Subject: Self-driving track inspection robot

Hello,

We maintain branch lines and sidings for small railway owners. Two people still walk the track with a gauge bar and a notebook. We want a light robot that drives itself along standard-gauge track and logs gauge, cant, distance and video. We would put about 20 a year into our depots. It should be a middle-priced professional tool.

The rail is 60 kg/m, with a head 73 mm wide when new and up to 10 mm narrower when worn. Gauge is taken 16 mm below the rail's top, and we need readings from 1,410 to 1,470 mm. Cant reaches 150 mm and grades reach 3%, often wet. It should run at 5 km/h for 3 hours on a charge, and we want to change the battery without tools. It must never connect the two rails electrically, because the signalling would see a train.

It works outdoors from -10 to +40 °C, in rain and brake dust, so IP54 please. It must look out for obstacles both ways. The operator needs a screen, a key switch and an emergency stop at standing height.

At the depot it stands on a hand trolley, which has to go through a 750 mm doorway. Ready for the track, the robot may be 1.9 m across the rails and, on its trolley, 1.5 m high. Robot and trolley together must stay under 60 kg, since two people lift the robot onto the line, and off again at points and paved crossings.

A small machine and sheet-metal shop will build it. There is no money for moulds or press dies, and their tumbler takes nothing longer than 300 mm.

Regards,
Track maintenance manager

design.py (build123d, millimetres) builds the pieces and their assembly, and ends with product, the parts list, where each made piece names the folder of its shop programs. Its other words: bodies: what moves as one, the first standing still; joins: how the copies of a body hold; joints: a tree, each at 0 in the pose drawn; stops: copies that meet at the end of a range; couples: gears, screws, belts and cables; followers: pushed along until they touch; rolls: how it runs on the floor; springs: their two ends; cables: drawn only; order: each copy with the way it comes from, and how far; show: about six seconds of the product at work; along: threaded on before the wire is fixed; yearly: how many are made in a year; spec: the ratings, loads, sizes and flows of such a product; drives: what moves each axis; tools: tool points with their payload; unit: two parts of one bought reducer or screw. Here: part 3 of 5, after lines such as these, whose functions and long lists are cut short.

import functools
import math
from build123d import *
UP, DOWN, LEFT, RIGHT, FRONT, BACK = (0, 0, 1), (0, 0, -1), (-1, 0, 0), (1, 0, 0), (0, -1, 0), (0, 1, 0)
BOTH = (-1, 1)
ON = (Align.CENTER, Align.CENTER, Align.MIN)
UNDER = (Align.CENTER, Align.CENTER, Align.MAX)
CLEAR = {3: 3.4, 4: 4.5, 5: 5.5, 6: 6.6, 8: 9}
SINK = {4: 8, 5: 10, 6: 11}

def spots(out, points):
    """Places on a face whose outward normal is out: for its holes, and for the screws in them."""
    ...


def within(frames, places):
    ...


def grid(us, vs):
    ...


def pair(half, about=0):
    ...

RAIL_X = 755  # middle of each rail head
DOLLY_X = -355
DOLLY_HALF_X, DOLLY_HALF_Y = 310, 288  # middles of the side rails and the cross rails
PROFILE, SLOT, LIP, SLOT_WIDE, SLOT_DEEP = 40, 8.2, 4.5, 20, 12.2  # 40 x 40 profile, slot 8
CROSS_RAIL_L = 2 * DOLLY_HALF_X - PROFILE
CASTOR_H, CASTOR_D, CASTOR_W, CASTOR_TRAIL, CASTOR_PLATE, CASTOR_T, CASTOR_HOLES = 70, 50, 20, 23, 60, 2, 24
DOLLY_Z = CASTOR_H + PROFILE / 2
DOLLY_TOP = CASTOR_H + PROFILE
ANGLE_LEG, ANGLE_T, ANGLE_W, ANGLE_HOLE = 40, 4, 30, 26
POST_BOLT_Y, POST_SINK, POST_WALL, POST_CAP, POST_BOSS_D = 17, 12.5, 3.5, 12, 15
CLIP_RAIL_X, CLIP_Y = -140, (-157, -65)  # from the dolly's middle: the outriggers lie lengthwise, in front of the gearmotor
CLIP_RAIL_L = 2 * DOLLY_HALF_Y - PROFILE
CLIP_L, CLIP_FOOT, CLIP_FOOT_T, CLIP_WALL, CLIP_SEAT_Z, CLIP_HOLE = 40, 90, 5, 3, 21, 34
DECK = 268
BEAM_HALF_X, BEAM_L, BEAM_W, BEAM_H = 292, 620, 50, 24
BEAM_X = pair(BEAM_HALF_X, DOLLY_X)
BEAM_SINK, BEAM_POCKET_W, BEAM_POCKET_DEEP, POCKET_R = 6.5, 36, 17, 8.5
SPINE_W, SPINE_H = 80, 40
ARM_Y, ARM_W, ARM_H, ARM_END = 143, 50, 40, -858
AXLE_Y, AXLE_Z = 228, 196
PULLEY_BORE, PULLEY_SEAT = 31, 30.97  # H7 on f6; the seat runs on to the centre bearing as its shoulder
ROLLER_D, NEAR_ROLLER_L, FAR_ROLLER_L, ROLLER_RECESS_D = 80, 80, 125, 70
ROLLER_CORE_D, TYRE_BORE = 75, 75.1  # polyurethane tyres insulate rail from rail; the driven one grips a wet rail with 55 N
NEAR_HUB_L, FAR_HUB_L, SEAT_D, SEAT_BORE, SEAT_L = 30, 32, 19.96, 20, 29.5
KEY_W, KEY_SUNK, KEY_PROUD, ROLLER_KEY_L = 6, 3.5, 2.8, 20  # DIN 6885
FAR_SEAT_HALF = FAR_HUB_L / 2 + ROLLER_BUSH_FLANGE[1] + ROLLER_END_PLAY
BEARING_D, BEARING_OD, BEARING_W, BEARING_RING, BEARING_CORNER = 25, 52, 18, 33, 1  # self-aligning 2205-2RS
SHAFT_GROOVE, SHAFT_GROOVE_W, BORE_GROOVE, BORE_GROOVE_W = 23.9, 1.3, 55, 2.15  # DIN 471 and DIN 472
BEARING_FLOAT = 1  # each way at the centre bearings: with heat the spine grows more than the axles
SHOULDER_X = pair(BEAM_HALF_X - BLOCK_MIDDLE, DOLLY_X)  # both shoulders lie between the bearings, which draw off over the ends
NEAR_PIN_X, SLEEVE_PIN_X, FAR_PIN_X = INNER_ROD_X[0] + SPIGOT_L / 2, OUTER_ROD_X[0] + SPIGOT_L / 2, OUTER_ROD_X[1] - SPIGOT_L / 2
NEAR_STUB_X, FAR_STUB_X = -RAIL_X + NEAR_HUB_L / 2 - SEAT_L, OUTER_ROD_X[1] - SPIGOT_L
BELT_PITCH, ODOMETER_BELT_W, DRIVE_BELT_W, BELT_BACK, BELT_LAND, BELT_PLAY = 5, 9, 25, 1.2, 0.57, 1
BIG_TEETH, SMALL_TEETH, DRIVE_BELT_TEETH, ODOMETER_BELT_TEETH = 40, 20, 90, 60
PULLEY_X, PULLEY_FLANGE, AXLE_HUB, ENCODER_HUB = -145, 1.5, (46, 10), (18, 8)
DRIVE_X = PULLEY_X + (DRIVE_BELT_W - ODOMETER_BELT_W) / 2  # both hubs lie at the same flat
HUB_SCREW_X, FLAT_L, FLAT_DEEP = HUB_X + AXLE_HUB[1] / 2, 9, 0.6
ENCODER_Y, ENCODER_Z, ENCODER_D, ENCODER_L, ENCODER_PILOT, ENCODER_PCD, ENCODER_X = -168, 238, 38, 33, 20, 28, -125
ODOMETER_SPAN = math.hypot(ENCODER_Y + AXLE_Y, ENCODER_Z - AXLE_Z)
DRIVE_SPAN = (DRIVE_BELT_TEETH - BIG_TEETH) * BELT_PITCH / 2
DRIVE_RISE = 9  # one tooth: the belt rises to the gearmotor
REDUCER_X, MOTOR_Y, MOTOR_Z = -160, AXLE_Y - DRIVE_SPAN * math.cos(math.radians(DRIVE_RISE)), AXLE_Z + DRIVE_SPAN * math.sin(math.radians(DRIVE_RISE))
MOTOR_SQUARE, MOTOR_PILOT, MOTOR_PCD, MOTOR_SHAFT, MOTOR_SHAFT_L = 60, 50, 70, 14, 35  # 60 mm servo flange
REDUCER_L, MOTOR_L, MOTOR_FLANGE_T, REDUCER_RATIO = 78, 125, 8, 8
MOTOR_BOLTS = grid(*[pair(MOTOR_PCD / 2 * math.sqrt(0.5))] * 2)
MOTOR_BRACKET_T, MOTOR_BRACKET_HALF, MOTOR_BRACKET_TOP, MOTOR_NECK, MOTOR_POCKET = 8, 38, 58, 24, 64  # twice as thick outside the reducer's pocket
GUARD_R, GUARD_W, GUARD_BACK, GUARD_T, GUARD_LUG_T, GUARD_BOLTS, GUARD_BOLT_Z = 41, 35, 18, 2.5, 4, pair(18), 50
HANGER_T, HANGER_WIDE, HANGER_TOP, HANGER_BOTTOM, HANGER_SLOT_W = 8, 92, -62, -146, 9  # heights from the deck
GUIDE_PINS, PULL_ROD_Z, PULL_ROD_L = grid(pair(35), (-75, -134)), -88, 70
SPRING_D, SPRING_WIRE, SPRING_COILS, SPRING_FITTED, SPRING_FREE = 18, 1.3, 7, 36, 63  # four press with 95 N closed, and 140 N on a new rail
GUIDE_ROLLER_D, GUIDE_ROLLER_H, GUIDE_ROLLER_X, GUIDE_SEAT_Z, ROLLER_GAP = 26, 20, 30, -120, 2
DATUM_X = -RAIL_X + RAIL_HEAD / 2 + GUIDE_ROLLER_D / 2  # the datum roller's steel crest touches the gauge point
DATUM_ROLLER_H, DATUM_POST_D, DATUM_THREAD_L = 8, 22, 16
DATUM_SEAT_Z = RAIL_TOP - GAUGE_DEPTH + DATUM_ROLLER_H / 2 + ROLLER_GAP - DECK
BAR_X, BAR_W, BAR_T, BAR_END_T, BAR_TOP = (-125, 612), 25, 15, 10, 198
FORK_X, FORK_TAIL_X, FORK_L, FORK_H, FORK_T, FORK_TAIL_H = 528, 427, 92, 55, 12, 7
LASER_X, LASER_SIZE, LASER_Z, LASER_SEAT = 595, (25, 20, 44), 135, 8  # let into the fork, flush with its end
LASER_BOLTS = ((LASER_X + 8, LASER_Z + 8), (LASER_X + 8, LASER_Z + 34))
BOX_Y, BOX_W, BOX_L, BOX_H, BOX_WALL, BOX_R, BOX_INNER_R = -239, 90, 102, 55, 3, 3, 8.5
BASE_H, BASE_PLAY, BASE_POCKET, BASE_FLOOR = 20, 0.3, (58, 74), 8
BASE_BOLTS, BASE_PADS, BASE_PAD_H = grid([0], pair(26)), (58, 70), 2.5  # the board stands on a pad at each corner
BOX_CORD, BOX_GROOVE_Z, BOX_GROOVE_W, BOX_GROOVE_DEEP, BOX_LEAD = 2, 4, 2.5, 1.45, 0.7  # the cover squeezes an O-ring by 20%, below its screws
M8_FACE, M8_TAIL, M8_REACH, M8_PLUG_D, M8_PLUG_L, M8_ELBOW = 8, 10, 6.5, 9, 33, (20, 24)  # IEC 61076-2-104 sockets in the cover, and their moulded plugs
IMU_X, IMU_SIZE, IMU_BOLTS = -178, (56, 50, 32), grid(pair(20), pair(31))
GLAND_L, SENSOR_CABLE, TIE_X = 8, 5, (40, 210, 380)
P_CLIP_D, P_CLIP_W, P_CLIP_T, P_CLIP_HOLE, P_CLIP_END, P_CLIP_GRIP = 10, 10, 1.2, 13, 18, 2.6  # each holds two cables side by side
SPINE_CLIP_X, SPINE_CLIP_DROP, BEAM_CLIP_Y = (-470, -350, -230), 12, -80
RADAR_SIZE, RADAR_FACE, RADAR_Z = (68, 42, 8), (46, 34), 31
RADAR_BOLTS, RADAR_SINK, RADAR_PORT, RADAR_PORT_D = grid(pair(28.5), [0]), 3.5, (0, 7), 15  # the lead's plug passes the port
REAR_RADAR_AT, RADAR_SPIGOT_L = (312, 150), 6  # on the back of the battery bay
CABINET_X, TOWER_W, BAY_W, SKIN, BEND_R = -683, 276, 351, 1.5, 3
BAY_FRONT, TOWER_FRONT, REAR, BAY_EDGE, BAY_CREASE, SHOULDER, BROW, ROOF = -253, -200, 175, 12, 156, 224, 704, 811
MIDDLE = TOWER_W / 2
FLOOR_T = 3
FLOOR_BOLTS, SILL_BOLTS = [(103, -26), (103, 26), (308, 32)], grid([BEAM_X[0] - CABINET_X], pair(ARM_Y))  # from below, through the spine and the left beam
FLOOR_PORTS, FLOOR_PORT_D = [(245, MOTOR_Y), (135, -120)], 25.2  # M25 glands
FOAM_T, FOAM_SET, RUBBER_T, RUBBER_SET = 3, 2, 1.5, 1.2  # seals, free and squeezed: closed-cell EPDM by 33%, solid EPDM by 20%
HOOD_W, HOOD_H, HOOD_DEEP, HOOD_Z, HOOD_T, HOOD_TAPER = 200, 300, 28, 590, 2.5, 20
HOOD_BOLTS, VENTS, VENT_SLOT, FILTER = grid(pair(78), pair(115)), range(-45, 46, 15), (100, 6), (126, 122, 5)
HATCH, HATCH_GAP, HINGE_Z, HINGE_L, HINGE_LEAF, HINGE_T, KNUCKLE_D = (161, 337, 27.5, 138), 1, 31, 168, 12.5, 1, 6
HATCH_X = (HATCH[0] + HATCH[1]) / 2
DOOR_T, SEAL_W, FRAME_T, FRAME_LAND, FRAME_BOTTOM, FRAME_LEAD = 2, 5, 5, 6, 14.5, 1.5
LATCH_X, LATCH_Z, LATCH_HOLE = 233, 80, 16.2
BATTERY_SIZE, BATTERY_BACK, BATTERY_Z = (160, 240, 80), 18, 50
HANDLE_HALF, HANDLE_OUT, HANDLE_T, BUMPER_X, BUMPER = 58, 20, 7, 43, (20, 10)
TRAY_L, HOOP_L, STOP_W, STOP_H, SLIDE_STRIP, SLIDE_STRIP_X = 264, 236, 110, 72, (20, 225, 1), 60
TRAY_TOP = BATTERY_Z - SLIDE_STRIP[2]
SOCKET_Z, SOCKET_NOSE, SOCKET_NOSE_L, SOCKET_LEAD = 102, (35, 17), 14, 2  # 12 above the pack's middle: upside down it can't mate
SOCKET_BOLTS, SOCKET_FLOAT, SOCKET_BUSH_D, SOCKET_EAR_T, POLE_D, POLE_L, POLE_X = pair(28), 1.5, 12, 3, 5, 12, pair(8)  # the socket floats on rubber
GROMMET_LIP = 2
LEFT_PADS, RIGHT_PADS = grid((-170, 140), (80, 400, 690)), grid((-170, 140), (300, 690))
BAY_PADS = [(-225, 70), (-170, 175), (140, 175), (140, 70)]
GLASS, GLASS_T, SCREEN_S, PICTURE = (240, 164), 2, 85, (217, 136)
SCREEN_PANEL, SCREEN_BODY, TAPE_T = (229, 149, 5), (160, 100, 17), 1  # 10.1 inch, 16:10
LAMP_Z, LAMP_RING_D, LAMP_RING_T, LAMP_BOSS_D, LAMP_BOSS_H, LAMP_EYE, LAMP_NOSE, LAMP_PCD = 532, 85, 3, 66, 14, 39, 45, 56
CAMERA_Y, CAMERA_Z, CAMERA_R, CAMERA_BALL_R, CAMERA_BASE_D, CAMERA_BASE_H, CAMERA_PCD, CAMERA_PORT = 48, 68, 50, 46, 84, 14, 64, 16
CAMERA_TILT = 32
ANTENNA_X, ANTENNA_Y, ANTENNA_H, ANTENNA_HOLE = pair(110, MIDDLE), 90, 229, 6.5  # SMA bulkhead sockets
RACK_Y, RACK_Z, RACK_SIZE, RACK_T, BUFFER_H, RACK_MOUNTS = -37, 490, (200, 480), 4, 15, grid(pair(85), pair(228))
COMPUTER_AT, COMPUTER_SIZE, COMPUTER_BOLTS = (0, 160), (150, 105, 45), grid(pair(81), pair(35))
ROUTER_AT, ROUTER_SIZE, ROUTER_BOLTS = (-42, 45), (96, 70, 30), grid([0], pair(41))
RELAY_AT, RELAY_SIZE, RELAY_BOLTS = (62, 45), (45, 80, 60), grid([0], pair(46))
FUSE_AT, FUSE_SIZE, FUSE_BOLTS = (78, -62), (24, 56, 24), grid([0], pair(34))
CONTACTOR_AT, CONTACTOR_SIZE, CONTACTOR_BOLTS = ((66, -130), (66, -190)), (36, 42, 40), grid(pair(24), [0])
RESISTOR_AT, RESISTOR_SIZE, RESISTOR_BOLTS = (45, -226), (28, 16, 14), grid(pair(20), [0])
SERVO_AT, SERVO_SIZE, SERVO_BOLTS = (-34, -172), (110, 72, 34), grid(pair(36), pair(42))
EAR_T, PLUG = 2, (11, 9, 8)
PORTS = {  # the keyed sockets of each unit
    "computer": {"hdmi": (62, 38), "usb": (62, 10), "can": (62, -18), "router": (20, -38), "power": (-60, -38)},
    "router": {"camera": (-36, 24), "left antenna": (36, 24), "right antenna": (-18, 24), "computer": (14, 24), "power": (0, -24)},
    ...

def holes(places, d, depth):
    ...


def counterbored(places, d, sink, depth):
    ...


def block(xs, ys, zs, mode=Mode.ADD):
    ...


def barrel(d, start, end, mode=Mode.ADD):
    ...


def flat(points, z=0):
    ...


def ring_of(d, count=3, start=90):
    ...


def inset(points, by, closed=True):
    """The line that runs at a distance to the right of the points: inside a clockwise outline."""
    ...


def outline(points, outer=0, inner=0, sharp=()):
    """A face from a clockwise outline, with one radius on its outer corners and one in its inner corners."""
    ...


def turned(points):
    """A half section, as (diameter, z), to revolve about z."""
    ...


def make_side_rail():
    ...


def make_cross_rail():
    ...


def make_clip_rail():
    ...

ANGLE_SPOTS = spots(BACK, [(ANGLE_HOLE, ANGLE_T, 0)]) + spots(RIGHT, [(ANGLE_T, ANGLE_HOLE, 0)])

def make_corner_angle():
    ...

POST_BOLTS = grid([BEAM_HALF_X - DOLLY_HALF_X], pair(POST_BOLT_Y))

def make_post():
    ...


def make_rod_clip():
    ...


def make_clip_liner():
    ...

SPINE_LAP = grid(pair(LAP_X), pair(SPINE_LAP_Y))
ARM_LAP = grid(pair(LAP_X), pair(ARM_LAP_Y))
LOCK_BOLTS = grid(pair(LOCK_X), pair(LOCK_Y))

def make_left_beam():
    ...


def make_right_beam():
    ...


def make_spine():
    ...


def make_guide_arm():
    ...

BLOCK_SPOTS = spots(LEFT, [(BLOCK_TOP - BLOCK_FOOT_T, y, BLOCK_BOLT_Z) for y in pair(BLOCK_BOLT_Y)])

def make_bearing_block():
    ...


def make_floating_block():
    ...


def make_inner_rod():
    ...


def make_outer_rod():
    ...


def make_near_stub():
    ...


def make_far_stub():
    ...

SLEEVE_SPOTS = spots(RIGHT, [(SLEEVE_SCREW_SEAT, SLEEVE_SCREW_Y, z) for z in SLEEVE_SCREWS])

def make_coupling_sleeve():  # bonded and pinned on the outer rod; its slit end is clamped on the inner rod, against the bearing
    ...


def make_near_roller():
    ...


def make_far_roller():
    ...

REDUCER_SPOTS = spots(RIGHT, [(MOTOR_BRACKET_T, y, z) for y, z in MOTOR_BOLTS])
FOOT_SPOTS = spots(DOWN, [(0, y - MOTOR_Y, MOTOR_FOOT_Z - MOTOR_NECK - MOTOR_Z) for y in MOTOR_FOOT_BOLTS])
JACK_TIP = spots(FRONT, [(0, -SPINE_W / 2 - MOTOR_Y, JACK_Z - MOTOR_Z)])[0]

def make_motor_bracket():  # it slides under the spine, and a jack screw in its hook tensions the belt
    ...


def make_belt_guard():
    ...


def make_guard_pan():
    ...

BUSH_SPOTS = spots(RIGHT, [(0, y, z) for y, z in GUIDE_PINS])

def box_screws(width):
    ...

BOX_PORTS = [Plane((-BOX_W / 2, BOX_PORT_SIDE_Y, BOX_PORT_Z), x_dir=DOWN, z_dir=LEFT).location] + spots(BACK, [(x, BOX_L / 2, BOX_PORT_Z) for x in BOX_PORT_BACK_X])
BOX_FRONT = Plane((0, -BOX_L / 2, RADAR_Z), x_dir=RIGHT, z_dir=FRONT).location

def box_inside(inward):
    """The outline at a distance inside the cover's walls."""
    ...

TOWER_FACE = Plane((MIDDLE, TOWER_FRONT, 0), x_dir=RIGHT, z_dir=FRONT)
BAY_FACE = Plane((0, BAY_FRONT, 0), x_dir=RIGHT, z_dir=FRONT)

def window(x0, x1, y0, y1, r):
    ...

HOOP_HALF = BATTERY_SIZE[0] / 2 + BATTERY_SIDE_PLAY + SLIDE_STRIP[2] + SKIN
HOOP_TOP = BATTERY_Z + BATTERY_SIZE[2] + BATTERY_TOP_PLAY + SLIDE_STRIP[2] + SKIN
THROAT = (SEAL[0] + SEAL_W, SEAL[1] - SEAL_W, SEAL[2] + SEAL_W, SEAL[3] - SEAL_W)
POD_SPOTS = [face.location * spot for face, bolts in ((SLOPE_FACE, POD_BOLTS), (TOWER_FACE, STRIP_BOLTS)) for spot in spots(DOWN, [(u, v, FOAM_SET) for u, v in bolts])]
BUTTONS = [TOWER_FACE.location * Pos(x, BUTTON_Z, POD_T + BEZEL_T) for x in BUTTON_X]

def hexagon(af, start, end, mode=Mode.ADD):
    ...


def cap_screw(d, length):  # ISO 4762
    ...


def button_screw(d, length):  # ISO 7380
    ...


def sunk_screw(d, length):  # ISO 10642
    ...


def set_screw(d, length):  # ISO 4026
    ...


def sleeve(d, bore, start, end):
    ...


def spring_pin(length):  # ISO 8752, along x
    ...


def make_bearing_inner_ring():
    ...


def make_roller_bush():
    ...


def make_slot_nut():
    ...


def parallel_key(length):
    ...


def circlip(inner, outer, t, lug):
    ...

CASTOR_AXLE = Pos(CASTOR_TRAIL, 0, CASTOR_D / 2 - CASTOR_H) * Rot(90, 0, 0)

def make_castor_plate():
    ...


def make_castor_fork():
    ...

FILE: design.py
def make_castor_wheel():
    half = [(6.2, 12.3), (14, 12.3), (14, 5), (36, 5), (38, CASTOR_W / 2), (CASTOR_D - 6, CASTOR_W / 2), (CASTOR_D - 1.5, CASTOR_W / 2 - 2), (CASTOR_D, CASTOR_W / 2 - 5)]
    with BuildPart() as wheel:
        revolve(turned(half + [(d, -z) for d, z in half[::-1]]), Axis.Z)
    return wheel.part


# Stud-type track rollers, hanging from z = 0
def roller_stud(high):
    top, bottom = 0.2 - ROLLER_GAP, -ROLLER_GAP - high - 0.2
    with BuildPart() as stud:
        revolve(turned([(0, 11), (6, 11), (6, 0), (12, 0), (12, top), (8, top), (8, bottom), (12, bottom), (12, bottom + top), (0, bottom + top)]), Axis.Z)
        hexagon(3, bottom + top, -high, Mode.SUBTRACT)
    return stud.part


def make_roller_tyre():
    with BuildPart() as tyre:
        barrel(GUIDE_ROLLER_D, -ROLLER_GAP, -ROLLER_GAP - GUIDE_ROLLER_H)
        fillet(tyre.edges().filter_by(GeomType.CIRCLE), 3)
        barrel(8.1, 0, -ROLLER_GAP - GUIDE_ROLLER_H, Mode.SUBTRACT)
    return tyre.part


def make_datum_ring():
    crest, half = -ROLLER_GAP - DATUM_ROLLER_H / 2, [(8.1, DATUM_ROLLER_H / 2), (GUIDE_ROLLER_D - DATUM_ROLLER_H + 1, DATUM_ROLLER_H / 2), (GUIDE_ROLLER_D, 0.5)]
    with BuildPart() as ring:
        revolve(turned([(d, crest + z) for d, z in half] + [(d, crest - z) for d, z in half[::-1]]), Axis.Z)
    return ring.part


# Toothed pulleys and belts
def pitch_radius(teeth):
    return teeth * BELT_PITCH / (2 * math.pi)


def toothed(teeth, belt_w, flanges):
    """The teeth are centred on z = 0; flanges lists the sides that have one."""
    tip, half = pitch_radius(teeth) - BELT_LAND, belt_w / 2 + BELT_PLAY
    with BuildPart() as wheel:
        with BuildSketch():
            Circle(tip)
            with PolarLocations(tip, teeth):
                SlotOverall(4.4, 3.2, mode=Mode.SUBTRACT)
        extrude(amount=half, both=True)
        for s in flanges:
            barrel(round(2 * tip) + 8, s * half, s * (half + PULLEY_FLANGE))
    return wheel.part


def hub_screws(belt_w, hub, radii):
    """Places of a hub's set screws, a quarter turn apart."""
    z = -belt_w / 2 - BELT_PLAY - PULLEY_FLANGE - hub[1] / 2
    return [Rot(0, 0, 90 * k) * spots(RIGHT, [(r, 0, z)])[0] for k, r in enumerate(radii)]


def hub_pulley(teeth, belt_w, flanges, hub, bore, screw, screws):
    end = -belt_w / 2 - BELT_PLAY - PULLEY_FLANGE - hub[1]
    with BuildPart() as wheel:
        add(toothed(teeth, belt_w, flanges))
        barrel(hub[0], end, 0)
        barrel(bore, end, belt_w, Mode.SUBTRACT)
        holes(hub_screws(belt_w, hub, [hub[0] / 2] * screws), screw, hub[0] / 2)
    return wheel.part


def axle_pulley(belt_w):
    return hub_pulley(BIG_TEETH, belt_w, BOTH, AXLE_HUB, PULLEY_BORE, 6, 2)


def make_encoder_pulley():
    return hub_pulley(SMALL_TEETH, ODOMETER_BELT_W, [1], ENCODER_HUB, 6, 3, 1)


def make_motor_pulley():
    with BuildPart() as wheel:
        add(toothed(BIG_TEETH, DRIVE_BELT_W, []))
        barrel(MOTOR_SHAFT, *pair(DRIVE_BELT_W), Mode.SUBTRACT)
        block((0, MOTOR_SHAFT / 2 + 2.3), pair(2.5), pair(DRIVE_BELT_W), Mode.SUBTRACT)
        holes(spots(RIGHT, [(pitch_radius(BIG_TEETH), 0, 0)]), 5, pitch_radius(BIG_TEETH))
    return wheel.part


def belt_lean(teeth, span):
    return math.asin((pitch_radius(teeth[0]) - pitch_radius(teeth[1])) / span)


def belt(teeth, span, count, width):
    """Round a pulley at the origin and one at x = span."""
    (r1, r2), a = map(pitch_radius, teeth), belt_lean(teeth, span)
    run, wrap = span * math.cos(a), r2 * (math.pi - 2 * a)

    def point(s, h):
        if run <= s < run + wrap or s >= 2 * run + wrap:
            x, r, t = (span, r2, math.pi / 2 - a - (s - run) / r2) if s < run + wrap else (0, r1, a - math.pi / 2 - (s - 2 * run - wrap) / r1)
            return x + (r + h) * math.cos(t), (r + h) * math.sin(t)
        side, s = (1, s) if s < run else (-1, 2 * run + wrap - s)
        return (r1 + h) * math.sin(a) + s * math.cos(a), side * ((r1 + h) * math.cos(a) - s * math.sin(a))

    tooth = [(-1.3, -BELT_LAND), (-0.5, -BELT_LAND - 1.8), (0.5, -BELT_LAND - 1.8), (1.3, -BELT_LAND)]
    back = [point(s, BELT_BACK) for s in (0, run - 1e-9)]
    with BuildPart() as loop:
        with BuildSketch():
            with BuildLine():
                Line(*back)
                ThreePointArc(back[1], (span + r2 + BELT_BACK, 0), (back[1][0], -back[1][1]))
                Line(*[(x, -y) for x, y in back])
                ThreePointArc((back[0][0], -back[0][1]), (-r1 - BELT_BACK, 0), back[0])
            make_face()
            add(outline([point(k * BELT_PITCH + u, h + 0.03) for k in range(count) for u, h in tooth]), mode=Mode.SUBTRACT)
        extrude(amount=width / 2, both=True)
    return loop.part


# Gearmotor: the output shaft points along +z from the reducer's face
COLLAR_SCREW = spots(BACK, [(11.5, 4, 13 - REDUCER_L)])[0]


def make_reducer_housing():
    with BuildPart() as housing:
        for start, end in ((-14, 0), (-REDUCER_L, 20 - REDUCER_L)):
            with BuildSketch(Plane.XY.offset(start)):
                RectangleRounded(MOTOR_SQUARE, MOTOR_SQUARE, 4)
            extrude(amount=end - start)
        barrel(MOTOR_SQUARE - 1, -REDUCER_L, 0)
        barrel(MOTOR_PILOT - 0.05, 0, 3)
        barrel(MOTOR_PILOT, -REDUCER_L, -14, Mode.SUBTRACT)
        barrel(17.1, -14, 3, Mode.SUBTRACT)
        holes([COLLAR_SCREW * Pos(0, 0, MOTOR_SQUARE / 2)], SINK[4], MOTOR_SQUARE / 2)  # a key reaches the collar
        holes(flat(MOTOR_BOLTS) + spots(DOWN, [(x, y, -REDUCER_L) for x, y in MOTOR_BOLTS]), 5, 13)
    return housing.part


def make_reducer_output():
    with BuildPart() as output:
        revolve(turned([(0, -36), (46, -36), (46, -14.2), (17, -14.2), (17, 4), (MOTOR_SHAFT, 4), (MOTOR_SHAFT, MOTOR_SHAFT_L), (0, MOTOR_SHAFT_L)]), Axis.Z)
        block((0, MOTOR_SHAFT / 2 + 2), pair(2.5), (12, MOTOR_SHAFT_L - 1))
    return output.part


def make_reducer_sun():
    with BuildPart() as sun:
        revolve(turned([(0, -36.2), (12, -36.2), (12, -46), (36, -46), (36, 5 - REDUCER_L), (MOTOR_SHAFT, 5 - REDUCER_L), (MOTOR_SHAFT, 30 - REDUCER_L), (0, 30 - REDUCER_L)]), Axis.Z)
        block((0, 18), pair(0.75), (5 - REDUCER_L, 30 - REDUCER_L), Mode.SUBTRACT)  # slit collar for the motor's shaft
        holes([COLLAR_SCREW * Pos(0, 0, 12)], SINK[4], 12)
        holes([COLLAR_SCREW], CLEAR[4], 4)
        holes([COLLAR_SCREW], 4, 20)
    return sun.part


MOTOR_PLUGS = grid([0], (-14, 0, 14))


def make_motor_stator():
    with BuildPart() as stator:
        with BuildSketch():
            RectangleRounded(MOTOR_SQUARE, MOTOR_SQUARE, 4)
        extrude(amount=-MOTOR_L)
        with BuildSketch(Plane.XY.offset(-MOTOR_FLANGE_T)):
            with GridLocations(MOTOR_SQUARE, MOTOR_SQUARE, 2, 2):
                RectangleRounded(22, 22, 5)
        extrude(amount=-MOTOR_L, mode=Mode.SUBTRACT)
        barrel(MOTOR_PILOT - 0.05, 0, 3)
        barrel(MOTOR_SHAFT + 0.1, 10 - MOTOR_L, 3, Mode.SUBTRACT)
        barrel(31, -62, -12, Mode.SUBTRACT)
        holes(flat(MOTOR_BOLTS), CLEAR[5], MOTOR_FLANGE_T)
        with Locations(*[(x, y, -MOTOR_L) for x, y in MOTOR_PLUGS]):
            Cylinder(5.5, 10, align=UNDER)
    return stator.part


def make_motor_rotor():
    with BuildPart() as rotor:
        barrel(MOTOR_SHAFT, 11 - MOTOR_L, 30)
        barrel(30, -61.8, -12.2)
    return rotor.part


def make_encoder_case():
    with BuildPart() as case:
        revolve(turned([(6.1, 3), (ENCODER_PILOT, 3), (ENCODER_PILOT, 0), (ENCODER_D, 0), (ENCODER_D, 1 - ENCODER_L), (ENCODER_D - 2, -ENCODER_L), (0, -ENCODER_L), (0, -16), (6.1, -16)]), Axis.Z)
        holes(flat(ring_of(ENCODER_PCD, start=-90)), 3, 7)
        with Locations(*spots(RIGHT, [(ENCODER_D / 2 - 2, 0, 9 - ENCODER_L)])):
            Cylinder(4.5, 8, align=ON)
    return case.part


def make_encoder_shaft():
    with BuildPart() as shaft:
        barrel(6, -15.9, 25)
        block((2.5, 3), pair(3), (6, 25), Mode.SUBTRACT)
    return shaft.part


LASER_GLAND = spots(LEFT, [(-GLAND_L, -LASER_SIZE[1] / 2 - 3, 34)])[0]
IMU_GLAND = spots(RIGHT, [(IMU_SIZE[0] / 2 + GLAND_L, -14, 22)])[0]


def make_gauge_laser():
    with BuildPart() as laser:
        block((0, LASER_SIZE[0]), (-LASER_SIZE[1], 0), (0, LASER_SIZE[2]))
        chamfer(laser.edges().filter_by(Axis.Y).group_by(Axis.Z)[-1], 3)
        block((LASER_SIZE[0] - 1, LASER_SIZE[0]), (3 - LASER_SIZE[1], -3), (3, 34), Mode.SUBTRACT)  # window
        holes(spots(BACK, [(x - LASER_X, 0, z - LASER_Z) for x, z in LASER_BOLTS]), 3.2, LASER_SIZE[1])
        with Locations(LASER_GLAND):
            Cylinder(4.5, GLAND_L, align=UNDER)
    return laser.part


# Cased units with mounting ears
def cased(size, bolts, ports=None, fins=0):
    with BuildPart() as unit:
        with BuildSketch():
            RectangleRounded(size[0], size[1], 3)
        extrude(amount=size[2])
        if fins:
            with Locations((0, 8, size[2])):
                with GridLocations(8, 0, fins, 1):
                    Box(5, size[1] * 0.55, 16, mode=Mode.SUBTRACT)
        with BuildSketch():
            RectangleRounded(2 * max(u for u, _ in bolts) + 11, 2 * max(v for _, v in bolts) + 11, 3)
        extrude(amount=EAR_T)
        holes(flat(bolts, EAR_T), CLEAR[4], EAR_T)
        if ports:
            with Locations(*flat(ports.values(), size[2])):
                Box(*PLUG, align=ON)
    return unit.part


def make_inertial_unit():
    with BuildPart() as unit:
        add(cased(IMU_SIZE, IMU_BOLTS))
        with Locations(IMU_GLAND):
            Cylinder(4.5, GLAND_L, align=UNDER)
    return unit.part

def make_radar():  # it looks along z; its lead leaves at the back, through the wall that it sits on
    thick = RADAR_SIZE[2]
    with BuildPart() as radar:
        with BuildSketch():
            RectangleRounded(*RADAR_SIZE[:2], 3)
        extrude(amount=thick)
        with BuildSketch(Plane.XY.offset(thick)):
            RectangleRounded(*RADAR_FACE, 2)
        extrude(amount=-1, mode=Mode.SUBTRACT)
        counterbored(flat(RADAR_BOLTS, thick), 4, RADAR_SINK, thick)
        with Locations(RADAR_PORT):
            Cylinder(RADAR_PORT_D / 2 - 0.5, RADAR_SPIGOT_L, align=UNDER)
    return radar.part


def make_box_seal():
    path = box_inside(BASE_PLAY / 2 + BOX_GROOVE_DEEP - BOX_CORD / 2).wire()
    with BuildPart() as ring:
        with BuildSketch(Plane(path @ 0, z_dir=path % 0)):
            Circle(BOX_CORD / 2)
        sweep(path=path)
    return ring.part


def m8_socket():  # its flange seals on the panel's back, at z = 0
    with BuildPart() as socket:
        revolve(turned([(0, -M8_TAIL), (6, -M8_TAIL), (6, -7), (10, -7), (10, -2), (13, -2), (13, 0), (10, 0), (10, M8_FACE), (8, M8_FACE), (8, 1), (0, 1)]), Axis.Z)
    return socket.part


def m8_plug(angled=False):  # z = 0 is the socket's face; an angled one's cable leaves along x
    ring, (out, down) = 4.5, M8_ELBOW
    with BuildPart() as plug:
        barrel(8, -M8_REACH, 0)
        barrel(10, 0, ring)
        with BuildLine(Plane.XZ) as path:
            FilletPolyline((0, ring), (0, out - M8_REACH), (down, out - M8_REACH), radius=7) if angled else Line((0, ring), (0, M8_PLUG_L - M8_REACH))
        with BuildSketch(Plane.XY.offset(ring)):
            Circle(M8_PLUG_D / 2)
        sweep(path=path.line)
    return plug.part


def make_p_clip():  # the cables run along y, over the origin; the screw lies at +x
    r, legs = P_CLIP_D / 2, P_CLIP_GRIP
    with BuildPart() as clip:
        with BuildSketch(Plane.XZ):
            Rectangle(P_CLIP_END, legs, align=(Align.MIN, Align.MIN))
            with Locations((0, r + P_CLIP_T)):
                Circle(r + P_CLIP_T)
                Circle(r, mode=Mode.SUBTRACT)
            with Locations((0, P_CLIP_T)):
                Rectangle(P_CLIP_END, legs - 2 * P_CLIP_T, align=(Align.MIN, Align.MIN), mode=Mode.SUBTRACT)
        extrude(amount=P_CLIP_W / 2, both=True)
        holes(flat([(P_CLIP_HOLE, 0)], legs), 4.4, legs)
    return clip.part


def make_cable_tie():  # round the gauge bar and the laser's cable
    side, out = BAR_W / 2, -BAR_W / 2 - SENSOR_CABLE
    loop = [(out, -BAR_T / 2 - 2), (out, 2 - BAR_T / 2), (-side, 0), (side, 0), (side, -BAR_T), (-side, -BAR_T)]
    with BuildPart() as tie:
        with BuildSketch(Plane.YZ):
            add(outline(inset(loop, -1), 1))
            add(outline(loop), mode=Mode.SUBTRACT)
        extrude(amount=1.8, both=True)
        block(pair(3), (side + 0.5, side + 5), (-BAR_T + 1, -3))
    return tie.part


def make_battery():
    wide, long, high = BATTERY_SIZE
    with BuildPart() as pack:
        with BuildSketch(Plane.XZ):
            with Locations((0, high / 2)):
                RectangleRounded(wide, high, 6)
        extrude(amount=long)
        chamfer(pack.faces().sort_by(Axis.Y)[-1].edges(), 3)
        with BuildSketch(Plane.XZ):  # recess for the socket's nose
            with Locations((0, SOCKET_Z - BATTERY_Z)):
                Rectangle(*(size + 0.4 for size in SOCKET_NOSE))
        extrude(amount=SOCKET_NOSE_L + 0.5, mode=Mode.SUBTRACT)
        chamfer(pack.faces().sort_by(Axis.Y)[-1].inner_wires()[0].edges(), 1)
        with Locations(*spots(BACK, [(x, -SOCKET_NOSE_L - 0.5, SOCKET_Z - BATTERY_Z) for x in POLE_X])):
            CounterSinkHole(POLE_D / 2 + 0.025, POLE_D / 2 + 1, POLE_L + 2, 90)
        block(pair(HANDLE_HALF - HANDLE_T), (-long, 12 - long), pair(25, high / 2), Mode.SUBTRACT)  # room for the fingers
        with BuildSketch(Plane.XY.offset(high / 2)):  # pull handle, in the middle
            add(window(*pair(HANDLE_HALF), -long - HANDLE_OUT, 8 - long, 6))
            add(window(*pair(HANDLE_HALF - HANDLE_T), HANDLE_T - long - HANDLE_OUT, 12 - long, 3), mode=Mode.SUBTRACT)
        extrude(amount=7, both=True)
    return pack.part


def make_battery_socket():
    with BuildPart() as socket:
        block(*(pair(size / 2) for size in SOCKET_NOSE), (-SKIN - SOCKET_NOSE_L, 18))
        chamfer(socket.edges().group_by(Axis.Z)[0], SOCKET_LEAD)
        block(pair(SOCKET_BOLTS[1] + 10), pair(SOCKET_NOSE[1] / 2 + 3), (GROMMET_LIP, GROMMET_LIP + SOCKET_EAR_T))
        holes(flat(grid(SOCKET_BOLTS, [0]), 18), SOCKET_BUSH_D, 18)
        holes(flat(grid(POLE_X, [0]), 18), POLE_D, 40)
    return socket.part


def make_socket_contact():
    tip = -SKIN - SOCKET_NOSE_L - POLE_L
    with BuildPart() as pole:
        revolve(turned([(0, tip), (1.5, tip), (POLE_D, tip + 3), (POLE_D, 22), (0, 22)]), Axis.Z)
    return pole.part


def make_slide_strip():
    with BuildPart() as strip:
        Box(*SLIDE_STRIP, align=(Align.CENTER, Align.MIN, Align.MIN))
    return strip.part


def make_door_bumper():
    with BuildPart() as bumper:
        Cone(0.42 * BUMPER[0], BUMPER[0] / 2, BUMPER[1], align=UNDER)
    return bumper.part


def hinge_leaf(side):
    """Half of a piano hinge along x; side is -1 for the lower leaf, which holds the pin."""
    back, rolls = -KNUCKLE_D / 2, [(x + 0.1, x + 23.9) for x in range(-HINGE_L // 2, HINGE_L // 2, 24)][side > 0::2]
    with BuildPart() as leaf:
        block(pair(HINGE_L / 2), (side * (KNUCKLE_D / 2 + 0.2), side * HINGE_LEAF), (back, back + HINGE_T))
        for roll in rolls:
            block(roll, (0, side * KNUCKLE_D), (back, back + HINGE_T - 0.1))
            holes_at = spots(RIGHT, [(roll[1], 0, 0)])
            with Locations(*holes_at):
                Cylinder(KNUCKLE_D / 2 - 0.01, roll[1] - roll[0], align=UNDER)
        Cylinder(KNUCKLE_D / 2 - HINGE_T - 0.05 * (side < 0), HINGE_L, rotation=(0, 90, 0), mode=Mode.ADD if side < 0 else Mode.SUBTRACT)
    return leaf.part


LATCH_GRIP = DOOR_T + FRAME_T


def make_latch_housing():
    with BuildPart() as housing:
        with BuildSketch():
            RectangleRounded(24, 24, 3)
        extrude(amount=2.5)
        barrel(16, 0.1 - LATCH_GRIP, 0)
        barrel(8.1, -LATCH_GRIP, 3, Mode.SUBTRACT)
    return housing.part


def make_latch_lever():
    with BuildPart() as lever:
        with BuildSketch(Plane.XY.offset(2.6)):
            add(window(-9, 52, -9, 9, 3))
        extrude(amount=4)
        barrel(8, -LATCH_GRIP, 2.6)
        block(pair(2.8), pair(2.8), (-LATCH_GRIP - 3, -LATCH_GRIP))
    return lever.part


def make_latch_tongue():  # the ramps draw the door onto its seal
    top, back, reach = -LATCH_GRIP, -LATCH_GRIP - 3, THROAT[3] + 12
    with BuildPart() as tongue:
        with BuildSketch(Plane.XZ.offset(9)):
            add(outline([(-9, back), (-9, top - 1.5), (-4.5, top), (4.5, top), (9, top - 1.5), (9, back)]))
        extrude(amount=LATCH_Z - reach - 9)
        with BuildSketch(Plane.YZ):
            add(outline([(reach - LATCH_Z - 5, top), (reach - LATCH_Z, top), (reach - LATCH_Z, top - 2)]))
        extrude(amount=9, both=True, mode=Mode.SUBTRACT)
        block(pair(2.8), pair(2.8), (back, top), Mode.SUBTRACT)
    return tongue.part


def make_touch_screen():
    with BuildPart() as screen:
        with BuildSketch():
            RectangleRounded(*GLASS, 3)
        extrude(amount=-GLASS_T)
        for size, depth in ((SCREEN_PANEL, GLASS_T), (SCREEN_BODY, GLASS_T + SCREEN_PANEL[2])):
            with Locations((0, 0, -depth)):
                Box(*size, align=UNDER)
        Box(*PICTURE, 0.2, align=UNDER, mode=Mode.SUBTRACT)
    return screen.part


def make_screen_tape():  # it seals, and shears as glass and bezel grow apart
    with BuildPart() as tape:
        with BuildSketch(Plane.XY.offset(-GLASS_T)):
            RectangleRounded(*GLASS, 3)
            RectangleRounded(SCREEN_PANEL[0] + 2, SCREEN_PANEL[1] + 2, 2, mode=Mode.SUBTRACT)
        extrude(amount=-TAPE_T)
    return tape.part


def button_barrel(d, high, bore):
    with BuildPart() as body:
        revolve(turned([(0, -16), (22, -16), (22, 0), (d, 0), (d, high - 1.5), (d - 3, high), (bore + 0.2, high), (bore + 0.2, -2), (0, -2)]), Axis.Z)
    return body.part


def make_stop_head():
    with BuildPart() as head:
        revolve(turned([(0, 3.1), (18, 3.1), (18, 14), (36, 15), (40, 18), (40, 26), (37, 28.5), (24, 30), (0, 30.5)]), Axis.Z)
    return head.part


def make_start_cap():
    with BuildPart() as cap:
        revolve(turned([(0, 1.1), (18, 1.1), (18, 8), (29, 8), (29, 15), (26, 17.5), (14, 19), (0, 19.3)]), Axis.Z)
    return cap.part


def make_key_lock():
    with BuildPart() as lock:
        barrel(18, -1.9, 14)
        block(pair(1.1), pair(4.5), (2, 14), Mode.SUBTRACT)
    return lock.part


def contact_block(count):
    with BuildPart() as contacts:
        block(pair(15), pair(14), (-20, -11))
        block(pair(5 * count), pair(14), (-46, -20))
        barrel(22, -16, -11, Mode.SUBTRACT)
    return contacts.part


def make_lamp_body():
    with BuildPart() as lamp:
        revolve(turned([(0, -42), (44, -42), (44, -SKIN - 3), (66, -SKIN - 3), (66, -SKIN), (LAMP_NOSE - 0.2, -SKIN), (LAMP_NOSE - 0.2, 8), (38, 8), (30, -2), (12, -10), (8, -10), (6, -7), (0, -6)]), Axis.Z)
        for z in range(-38, -12, 6):  # cooling fins
            revolve(turned([(32, z), (44, z), (44, z + 3), (32, z + 3)]), Axis.Z, mode=Mode.SUBTRACT)
        holes(flat(ring_of(LAMP_PCD)), CLEAR[3], 6)
    return lamp.part


def make_antenna():
    with BuildPart() as antenna:
        revolve(turned([(0, -11), (6.35, -11), (6.35, 0), (14, 0), (14, 24), (13, 25), (14, 26), (14, 45), (13, 70), (10.5, 80), (10, ANTENNA_H - 2), (7, ANTENNA_H), (0, ANTENNA_H)]), Axis.Z)
    return antenna.part


# Pan-tilt camera; shell, ball and visor have their origin where the axes meet, and the ball looks along -y
def make_camera_base():
    with BuildPart() as base:
        revolve(turned([(0, 0), (CAMERA_BASE_D, 0), (CAMERA_BASE_D, CAMERA_BASE_H - 3), (CAMERA_BASE_D - 3, CAMERA_BASE_H), (30, CAMERA_BASE_H), (30, CAMERA_BASE_H + 6), (0, CAMERA_BASE_H + 6)]), Axis.Z)
        holes(spots(DOWN, [(x, y, 0) for x, y in ring_of(CAMERA_PCD)]), 4, 9)
        barrel(CAMERA_PORT - 3, -10, 0)
    return base.part


def make_camera_shell():
    neck = CAMERA_BASE_H + 0.2 - CAMERA_Z
    with BuildPart() as shell:
        Sphere(CAMERA_R)
        revolve(turned([(0, neck), (CAMERA_BASE_D - 4, neck), (CAMERA_BASE_D + 6, -20), (0, -20)]), Axis.Z)
        Sphere(CAMERA_BALL_R + 0.4, mode=Mode.SUBTRACT)
        with Locations(Rot(90 - CAMERA_TILT, 0, 0)):
            Cylinder(39, CAMERA_R + 1, align=ON, mode=Mode.SUBTRACT)
        block(pair(12), (-CAMERA_R, 12), (CAMERA_R / 2, CAMERA_R), Mode.SUBTRACT)  # the lens sees straight up
        barrel(30.1, neck, neck + 6, Mode.SUBTRACT)
        Cylinder(5.05, 2 * CAMERA_R - 3, rotation=(0, 90, 0), mode=Mode.SUBTRACT)
    return shell.part


def visor_room():
    with BuildPart() as room:
        with BuildSketch(Plane.XZ.offset(30)):
            RectangleRounded(58, 34, 14)
        extrude(amount=CAMERA_BALL_R)
    return room.part


def make_camera_ball():
    with BuildPart() as ball:
        Sphere(CAMERA_BALL_R)
        Cylinder(5, 2 * CAMERA_R - 3.2, rotation=(0, 90, 0))
        add(visor_room(), mode=Mode.SUBTRACT)
    return ball.part


def make_camera_visor():
    with BuildPart() as visor:
        Sphere(CAMERA_BALL_R)
        add(visor_room(), mode=Mode.INTERSECT)
        holes(spots(FRONT, [(0, -CAMERA_BALL_R, 0)]), 14, 2)  # lens
    return visor.part


# Where things stand
def facing(origin, out, x_dir):
    return Plane(origin, x_dir=x_dir, z_dir=out).location


def lifted(places, by):
    return [place * Pos(0, 0, by) for place in places]


CORNERS = [(-1, -1), (1, -1), (1, 1), (-1, 1)]
ANGLES = [Pos(DOLLY_X + sx * CROSS_RAIL_L / 2, sy * (DOLLY_HALF_Y - PROFILE / 2), DOLLY_Z) * Rot(0, 0, 90 * k) for k, (sx, sy) in enumerate(CORNERS)]
ANGLES += [Pos(DOLLY_X + CLIP_RAIL_X + PROFILE / 2, s * CLIP_RAIL_L / 2, DOLLY_Z) * Rot(0, 0, -45 - 45 * s) for s in BOTH]  # the clip rail's
ANGLE_NUTS = within(ANGLES, [facing((ANGLE_HOLE, -LIP, 0), BACK, RIGHT), facing((-LIP, ANGLE_HOLE, 0), RIGHT, BACK)])
POSTS = [Pos(DOLLY_X + sx * BEAM_HALF_X, sy * DOLLY_HALF_Y, DOLLY_TOP) * Rot(0, 0, 90 + 90 * sx) for sx, sy in CORNERS]
CASTORS = [Pos(DOLLY_X + sx * (DOLLY_HALF_X - CASTOR_HOLES), sy * (DOLLY_HALF_Y - CASTOR_HOLES), CASTOR_H) for sx, sy in CORNERS]
# Three screws hold each castor: the fourth hole lies inside the corner of the frame.
CASTOR_BOLTS = [castor * facing((u * sx * CASTOR_HOLES, v * sy * CASTOR_HOLES, 0), DOWN, way) for castor, (sx, sy) in zip(CASTORS, CORNERS)
                for u, v, way in ((1, 1, BACK), (1, -1, BACK), (-1, 1, RIGHT))]
CLIPS = [Pos(x, y, DOLLY_TOP) * Rot(0, 0, 90) for x, y in grid((DOLLY_X + CLIP_RAIL_X, DOLLY_X + DOLLY_HALF_X), CLIP_Y)]
CLIP_BOLTS = within(CLIPS, [Pos(x, 0, 0) for x in pair(CLIP_HOLE)])
SLOT_NUTS = ANGLE_NUTS + lifted(CASTOR_BOLTS + CLIP_BOLTS, -LIP)

BEAMS = [Pos(x, 0, DECK) for x in BEAM_X]
GUIDES = [Pos(ARM_END, y, DECK) for y in pair(ARM_Y)]
CARRIERS = [guide * Pos(SPRING_FITTED, 0, 0) for guide in GUIDES]
GUIDE_ROLLERS = within(CARRIERS, [Pos(GUIDE_ROLLER_X, 0, GUIDE_SEAT_Z)])
DATUMS = [Pos(DATUM_X, y, DECK + DATUM_SEAT_Z) for y in pair(ARM_Y)]
SPRING_SEATS = within(GUIDES, BUSH_SPOTS)
WING_NUTS = [guide * facing((-HANGER_T, 0, PULL_ROD_Z), LEFT, way) for guide, way in zip(GUIDES, (BACK, UP))]

# Front axle first. Each pulley is turned so that its grooves take the belt's teeth.
AXLE_LINES = [facing((0, y, AXLE_Z), RIGHT, UP) for y in pair(AXLE_Y)]
ODOMETER_BELT = facing((PULLEY_X, -AXLE_Y, AXLE_Z), RIGHT, (0, ENCODER_Y + AXLE_Y, ENCODER_Z - AXLE_Z))
ODOMETER_LEAN = math.degrees(belt_lean((BIG_TEETH, SMALL_TEETH), ODOMETER_SPAN))
ODOMETER_RUN = ODOMETER_SPAN * math.cos(math.radians(ODOMETER_LEAN))
AXLES = [AXLE_LINES[0] * Rot(0, 0, (math.degrees(math.atan2(ENCODER_Z - AXLE_Z, ENCODER_Y + AXLE_Y)) - ODOMETER_LEAN) % (360 / BIG_TEETH)), AXLE_LINES[1]]
ENCODER_PULLEY = ODOMETER_BELT * Pos(ODOMETER_SPAN, 0, 0) * Rot(0, 0, 90 - ODOMETER_LEAN + ODOMETER_RUN % BELT_PITCH / BELT_PITCH * 360 / SMALL_TEETH) * Rot(180, 0, 0)
ENCODER = facing((ENCODER_X, ENCODER_Y, ENCODER_Z), LEFT, FRONT)
ENCODER_BRACKET = Pos(ENCODER_X, ENCODER_Y, ENCODER_Z)
REDUCER = facing((REDUCER_X, MOTOR_Y, MOTOR_Z), RIGHT, UP)
MOTOR = REDUCER * Pos(0, 0, -REDUCER_L)
MOTOR_BRACKET = Pos(REDUCER_X, MOTOR_Y, MOTOR_Z)
GUARD = MOTOR_BRACKET * Pos(MOTOR_BRACKET_T, 0, 0) * Rot(-DRIVE_RISE, 0, 0)
MOTOR_PULLEY = facing((DRIVE_X, MOTOR_Y, MOTOR_Z), LEFT, UP)
FOOT_SEATS = within([MOTOR_BRACKET], FOOT_SPOTS)
PULLEYS = [AXLES[0] * Pos(0, 0, PULLEY_X), AXLES[1] * Pos(0, 0, DRIVE_X)]
PULLEY_SCREWS = [pulley * spot for pulley, width in zip(PULLEYS, (ODOMETER_BELT_W, DRIVE_BELT_W)) for spot in hub_screws(width, AXLE_HUB, (PULLEY_SEAT / 2 - FLAT_DEEP + 8, PULLEY_SEAT / 2 + 8))]
BEARINGS = [facing((x, y, AXLE_Z), out, UP) for y in pair(AXLE_Y) for x, out in zip(SHOULDER_X, (LEFT, RIGHT))]
SLEEVES = [axle * Rot(0, 0, 180) for axle in AXLES]
ROLLER_BUSHES = within(AXLES, spots(DOWN, [(0, 0, RAIL_X - FAR_HUB_L / 2)]) + flat([(0, 0)], RAIL_X + FAR_HUB_L / 2))
ROLLER_ENDS = within(AXLES, spots(DOWN, [(0, 0, -RAIL_X - NEAR_HUB_L / 2)]) + flat([(0, 0)], RAIL_X + FAR_SEAT_HALF))
WASHER_T, M6_WASHER_T = 2, 1.6

BOX = Pos(BEAM_X[1], BOX_Y, DECK)
BOX_SOCKETS = lifted(within([BOX], BOX_PORTS), -BOX_WALL)  # odometer, trunk, laser
BOX_PLUGS = lifted(BOX_SOCKETS, M8_FACE)
P_CLIPS = [facing((x, -SPINE_W / 2, DECK - SPINE_CLIP_DROP), FRONT, DOWN) for x in SPINE_CLIP_X] + [Pos(BEAM_X[1], BEAM_CLIP_Y, DECK)]
IMU = Pos(IMU_X, 0, DECK)
LASER = Pos(LASER_X, LASER_SEAT - FORK_T / 2, LASER_Z)

CABINET = Pos(CABINET_X, 0, DECK)
FLOOR_SCREWS = within([CABINET], spots(DOWN, [(x, y, -SPINE_H) for x, y in FLOOR_BOLTS + SILL_BOLTS]))
RADAR_SEATS = [BOX * BOX_FRONT, CABINET * facing((REAR_RADAR_AT[0], REAR, REAR_RADAR_AT[1]), BACK, LEFT)]
RADARS = lifted(RADAR_SEATS, RUBBER_SET)
BASE_SCREWS, BOX_SCREWS, RADAR_SCREWS = within([BOX], flat(BASE_BOLTS, BASE_FLOOR)), within([BOX], box_screws(BOX_W)), within(RADARS, flat(RADAR_BOLTS, RADAR_SIZE[2] - RADAR_SINK))
GLANDS = within([CABINET], flat(FLOOR_PORTS, FLOOR_T))
HATCH_FACE = CABINET * BAY_FACE.location
HINGE = HATCH_FACE * Pos(HATCH_X, HINGE_Z, KNUCKLE_D / 2 - SKIN - HINGE_T)
LATCH = HATCH_FACE * Pos(LATCH_X, LATCH_Z, DOOR_T - SKIN)
SOCKET = CABINET * facing((HATCH_X, BATTERY_BACK + SKIN, SOCKET_Z), BACK, LEFT)
POLES = within([SOCKET], flat(grid(POLE_X, [0])))
SOCKET_STUDS = within([SOCKET], flat(grid(SOCKET_BOLTS, [0])))
HOOP_MOUTH = BATTERY_BACK - BEND_R - HOOP_L
SLIDE_STRIPS = within([CABINET * Pos(HATCH_X, 0, 0)], [*[Pos(x, BATTERY_BACK - TRAY_L, TRAY_TOP) for x in pair(SLIDE_STRIP_X)],
                                                      *[Pos(x, HOOP_MOUTH, HOOP_TOP - SKIN) * Rot(0, 180, 0) for x in pair(SLIDE_STRIP_X)],
                                                      *[Pos(s * (HOOP_HALF - SKIN), HOOP_MOUTH, BATTERY_Z + BATTERY_SIZE[2] / 2) * Rot(0, -90 * s, 0) for s in BOTH]])
SERVICE = CABINET * facing((0, REAR, 0), FRONT, RIGHT)
HOOD = CABINET * facing((MIDDLE, REAR + FOAM_SET + SKIN, HOOD_Z), BACK, LEFT)
RACK = CABINET * facing((MIDDLE, RACK_Y, RACK_Z), BACK, LEFT)
PADS = within([CABINET], spots(LEFT, [(0, y, z) for y, z in LEFT_PADS]) + spots(RIGHT, [(TOWER_W, y, z) for y, z in RIGHT_PADS] + [(BAY_W, y, z) for y, z in BAY_PADS]))
POD_INSERTS = within([CABINET], POD_SPOTS)
HOOD_INSERTS = within([HOOD], spots(DOWN, [(u, v, 0) for u, v in HOOD_BOLTS]))
STOP, KEY, START = within([CABINET], BUTTONS)
LAMP = CABINET * TOWER_FACE.location * Pos(0, LAMP_Z, 0)
LAMP_SEAT = LAMP * Pos(0, 0, -RUBBER_SET)
CAMERA = CABINET * Pos(MIDDLE, CAMERA_Y, ROOF + RUBBER_SET)
CAMERA_SCREWS = within([CAMERA], spots(DOWN, [(u, v, -RUBBER_SET - SKIN) for u, v in ring_of(CAMERA_PCD)]))
CAMERA_EYE = CAMERA * Pos(0, 0, CAMERA_Z)
ANTENNAS = [CABINET * Pos(x, ANTENNA_Y, ROOF) for x in ANTENNA_X]
UNITS = {"computer": (COMPUTER_AT, COMPUTER_SIZE), "router": (ROUTER_AT, ROUTER_SIZE), "relay": (RELAY_AT, RELAY_SIZE), "fuse": (FUSE_AT, FUSE_SIZE),
         "main contactor": (CONTACTOR_AT[0], CONTACTOR_SIZE), "drive contactor": (CONTACTOR_AT[1], CONTACTOR_SIZE), "resistor": (RESISTOR_AT, RESISTOR_SIZE),
         "servo": (SERVO_AT, SERVO_SIZE)}

if __name__ == "__main__":
    def each(shape, places):
        return [place * shape for place in places]

    def at(frames, z):
        return within(frames, [Pos(0, 0, z)])

    def unit(name, bolts, fins=0):
        return RACK * Pos(*UNITS[name][0]) * cased(UNITS[name][1], bolts, PORTS[name], fins)

    assembly = Compound(children=[
        *each(make_cross_rail(), [Pos(DOLLY_X, y, DOLLY_Z) for y in pair(DOLLY_HALF_Y)]),  # Cross rail
        *each(make_side_rail(), [Pos(x, 0, DOLLY_Z) * Rot(0, 0, 90) for x in pair(DOLLY_HALF_X, DOLLY_X)]),  # Side rail
        Pos(DOLLY_X + CLIP_RAIL_X, 0, DOLLY_Z) * Rot(0, 0, 90) * make_clip_rail(),  # Clip rail-1
        *each(make_corner_angle(), ANGLES),  # Corner angle
        *each(cap_screw(6, 14), within(ANGLES, ANGLE_SPOTS)),  # Angle screw
        *each(make_slot_nut(), SLOT_NUTS),  # Slot nut
        *each(make_post(), POSTS),  # Post
        *each(sleeve(7, 6, -12, 0), within(POSTS, spots(DOWN, [(x, y, 0) for x, y in POST_BOLTS]))),  # Post insert
        *each(sleeve(6, 5, -10, 0), within(BEAMS, flat(LOCK_BOLTS, -BEAM_H))),  # Lock insert
        *each(cap_screw(6, 45), within(POSTS, spots(DOWN, [(x, y, POST_SINK - PROFILE) for x, y in POST_BOLTS]))),  # Post screw
        *each(make_castor_plate(), CASTORS),  # Castor plate
        *each(make_castor_fork(), CASTORS),  # Castor fork
        *each(make_castor_wheel(), within(CASTORS, [CASTOR_AXLE])),  # Castor wheel
        *each(button_screw(6, 12), lifted(CASTOR_BOLTS, CASTOR_T)),  # Castor screw
        *each(make_rod_clip(), CLIPS),  # Rod clip
        *each(make_clip_liner(), CLIPS),  # Clip liner
        *each(sleeve(18, 6.4, 0, M6_WASHER_T), lifted(CLIP_BOLTS, CLIP_FOOT_T)),  # Clip washer
        *each(cap_screw(6, 16), lifted(CLIP_BOLTS, CLIP_FOOT_T + M6_WASHER_T)),  # Clip screw

        BEAMS[0] * make_left_beam(),  # Left beam-1
        BEAMS[1] * make_right_beam(),  # Right beam-1
        Pos(DOLLY_X, 0, DECK) * make_spine(),  # Spine-1
        *each(make_guide_arm(), GUIDES),  # Guide arm
        *each(cap_screw(6, 30), within(BEAMS, flat(SPINE_LAP, -BEAM_SINK)) + within(BEAMS[:1], flat([(u, y + v) for y in pair(ARM_Y) for u, v in ARM_LAP], -BEAM_SINK))),  # Lap screw
        *each(cap_screw(6, 25), within(BEARINGS, BLOCK_SPOTS)),  # Block screw
        *each(cap_screw(5, 35), within(BEAMS, flat(LOCK_BOLTS))),  # Lock screw

        *each(make_bearing_block(), BEARINGS[::2]),  # Bearing block
        *each(make_floating_block(), BEARINGS[1::2]),  # Floating block
        *each(sleeve(BEARING_OD, BEARING_RING + 0.2, 0, BEARING_W), BEARINGS),  # Bearing outer ring
        *each(make_bearing_inner_ring(), BEARINGS),  # Bearing inner ring
        *each(circlip(BEARING_OD - 6, BORE_GROOVE, 2, 22.9), [place * Pos(0, 0, BEARING_W + k % 2 * BEARING_FLOAT) for k, place in enumerate(BEARINGS)]),  # Bore circlip
        *each(circlip(SHAFT_GROOVE, BEARING_D + 4.4, 1.2, 13.6), lifted(BEARINGS[::2], BEARING_W)),  # Shaft circlip
        *each(make_inner_rod(), AXLES),  # Inner rod
        *each(make_near_stub(), at(AXLES, NEAR_STUB_X)),  # Near stub
        *each(spring_pin(24), at(AXLES, NEAR_PIN_X)),  # Near pin
        *each(make_coupling_sleeve(), SLEEVES),  # Coupling sleeve
        *each(cap_screw(5, 16), within(SLEEVES, SLEEVE_SPOTS)),  # Coupling screw
        *each(spring_pin(36), at(AXLES, SLEEVE_PIN_X)),  # Sleeve pin
        *each(make_outer_rod(), AXLES),  # Outer rod
        *each(make_far_stub(), at(AXLES, FAR_STUB_X)),  # Far stub
        *each(spring_pin(26), at(AXLES, FAR_PIN_X)),  # Far pin
        *each(make_near_roller(), at(AXLES, -RAIL_X)),  # Near roller
        *each(make_far_roller(), at(AXLES, RAIL_X)),  # Far roller
        *each(make_roller_bush(), ROLLER_BUSHES),  # Roller bush
        *each(sleeve(ROLLER_D, TYRE_BORE, *pair(NEAR_ROLLER_L / 2)), at(AXLES, -RAIL_X)),  # Near tyre
        *each(sleeve(ROLLER_D, TYRE_BORE, *pair(FAR_ROLLER_L / 2)), at(AXLES, RAIL_X)),  # Far tyre

        *each(parallel_key(ROLLER_KEY_L), at(AXLES, -RAIL_X)),  # Roller key
        *each(sleeve(30, 8.4, 0, WASHER_T), ROLLER_ENDS),  # Roller washer
        *each(button_screw(8, 20), lifted(ROLLER_ENDS, WASHER_T)),  # Roller screw
        PULLEYS[0] * axle_pulley(ODOMETER_BELT_W),  # Axle pulley-1
        PULLEYS[1] * axle_pulley(DRIVE_BELT_W),  # Drive pulley-1
        *each(set_screw(6, 8), PULLEY_SCREWS),  # Pulley screw

        MOTOR_BRACKET * make_motor_bracket(),  # Motor bracket-1
        *each(sleeve(12, 6.4, 0, M6_WASHER_T), FOOT_SEATS),  # Foot washer
        *each(cap_screw(6, 40), lifted(FOOT_SEATS, M6_WASHER_T)),  # Foot screw
        MOTOR_BRACKET * JACK_TIP * Pos(0, 0, 25) * cap_screw(5, 25),  # Jack screw-1
        REDUCER * make_reducer_housing(),  # Reducer housing-1
        REDUCER * make_reducer_output(),  # Reducer output-1
        REDUCER * make_reducer_sun(),  # Reducer sun-1
        REDUCER * COLLAR_SCREW * cap_screw(4, 12),  # Collar screw-1
        *each(sunk_screw(5, 16), within([MOTOR_BRACKET], REDUCER_SPOTS)),  # Reducer screw
        MOTOR * make_motor_stator(),  # Motor stator-1
        MOTOR * make_motor_rotor(),  # Motor rotor-1
        *each(cap_screw(5, 20), within([MOTOR], spots(DOWN, [(x, y, -MOTOR_FLANGE_T) for x, y in MOTOR_BOLTS]))),  # Motor screw
        MOTOR_PULLEY * make_motor_pulley(),  # Motor pulley-1
        MOTOR_PULLEY * spots(RIGHT, [(MOTOR_SHAFT / 2 + 2 + 16, 0, 0)])[0] * set_screw(5, 16),  # Motor pulley screw-1
        facing((DRIVE_X, MOTOR_Y, MOTOR_Z), RIGHT, (0, AXLE_Y - MOTOR_Y, AXLE_Z - MOTOR_Z)) * belt((BIG_TEETH, BIG_TEETH), DRIVE_SPAN, DRIVE_BELT_TEETH, DRIVE_BELT_W),  # Drive belt-1
        GUARD * make_belt_guard(),  # Belt guard-1
        *each(cap_screw(4, 10), within([MOTOR_BRACKET], spots(RIGHT, [(MOTOR_BRACKET_T + GUARD_LUG_T, y, GUARD_BOLT_Z) for y in GUARD_BOLTS]))),  # Guard screw
        GUARD * make_guard_pan(),  # Guard pan-1
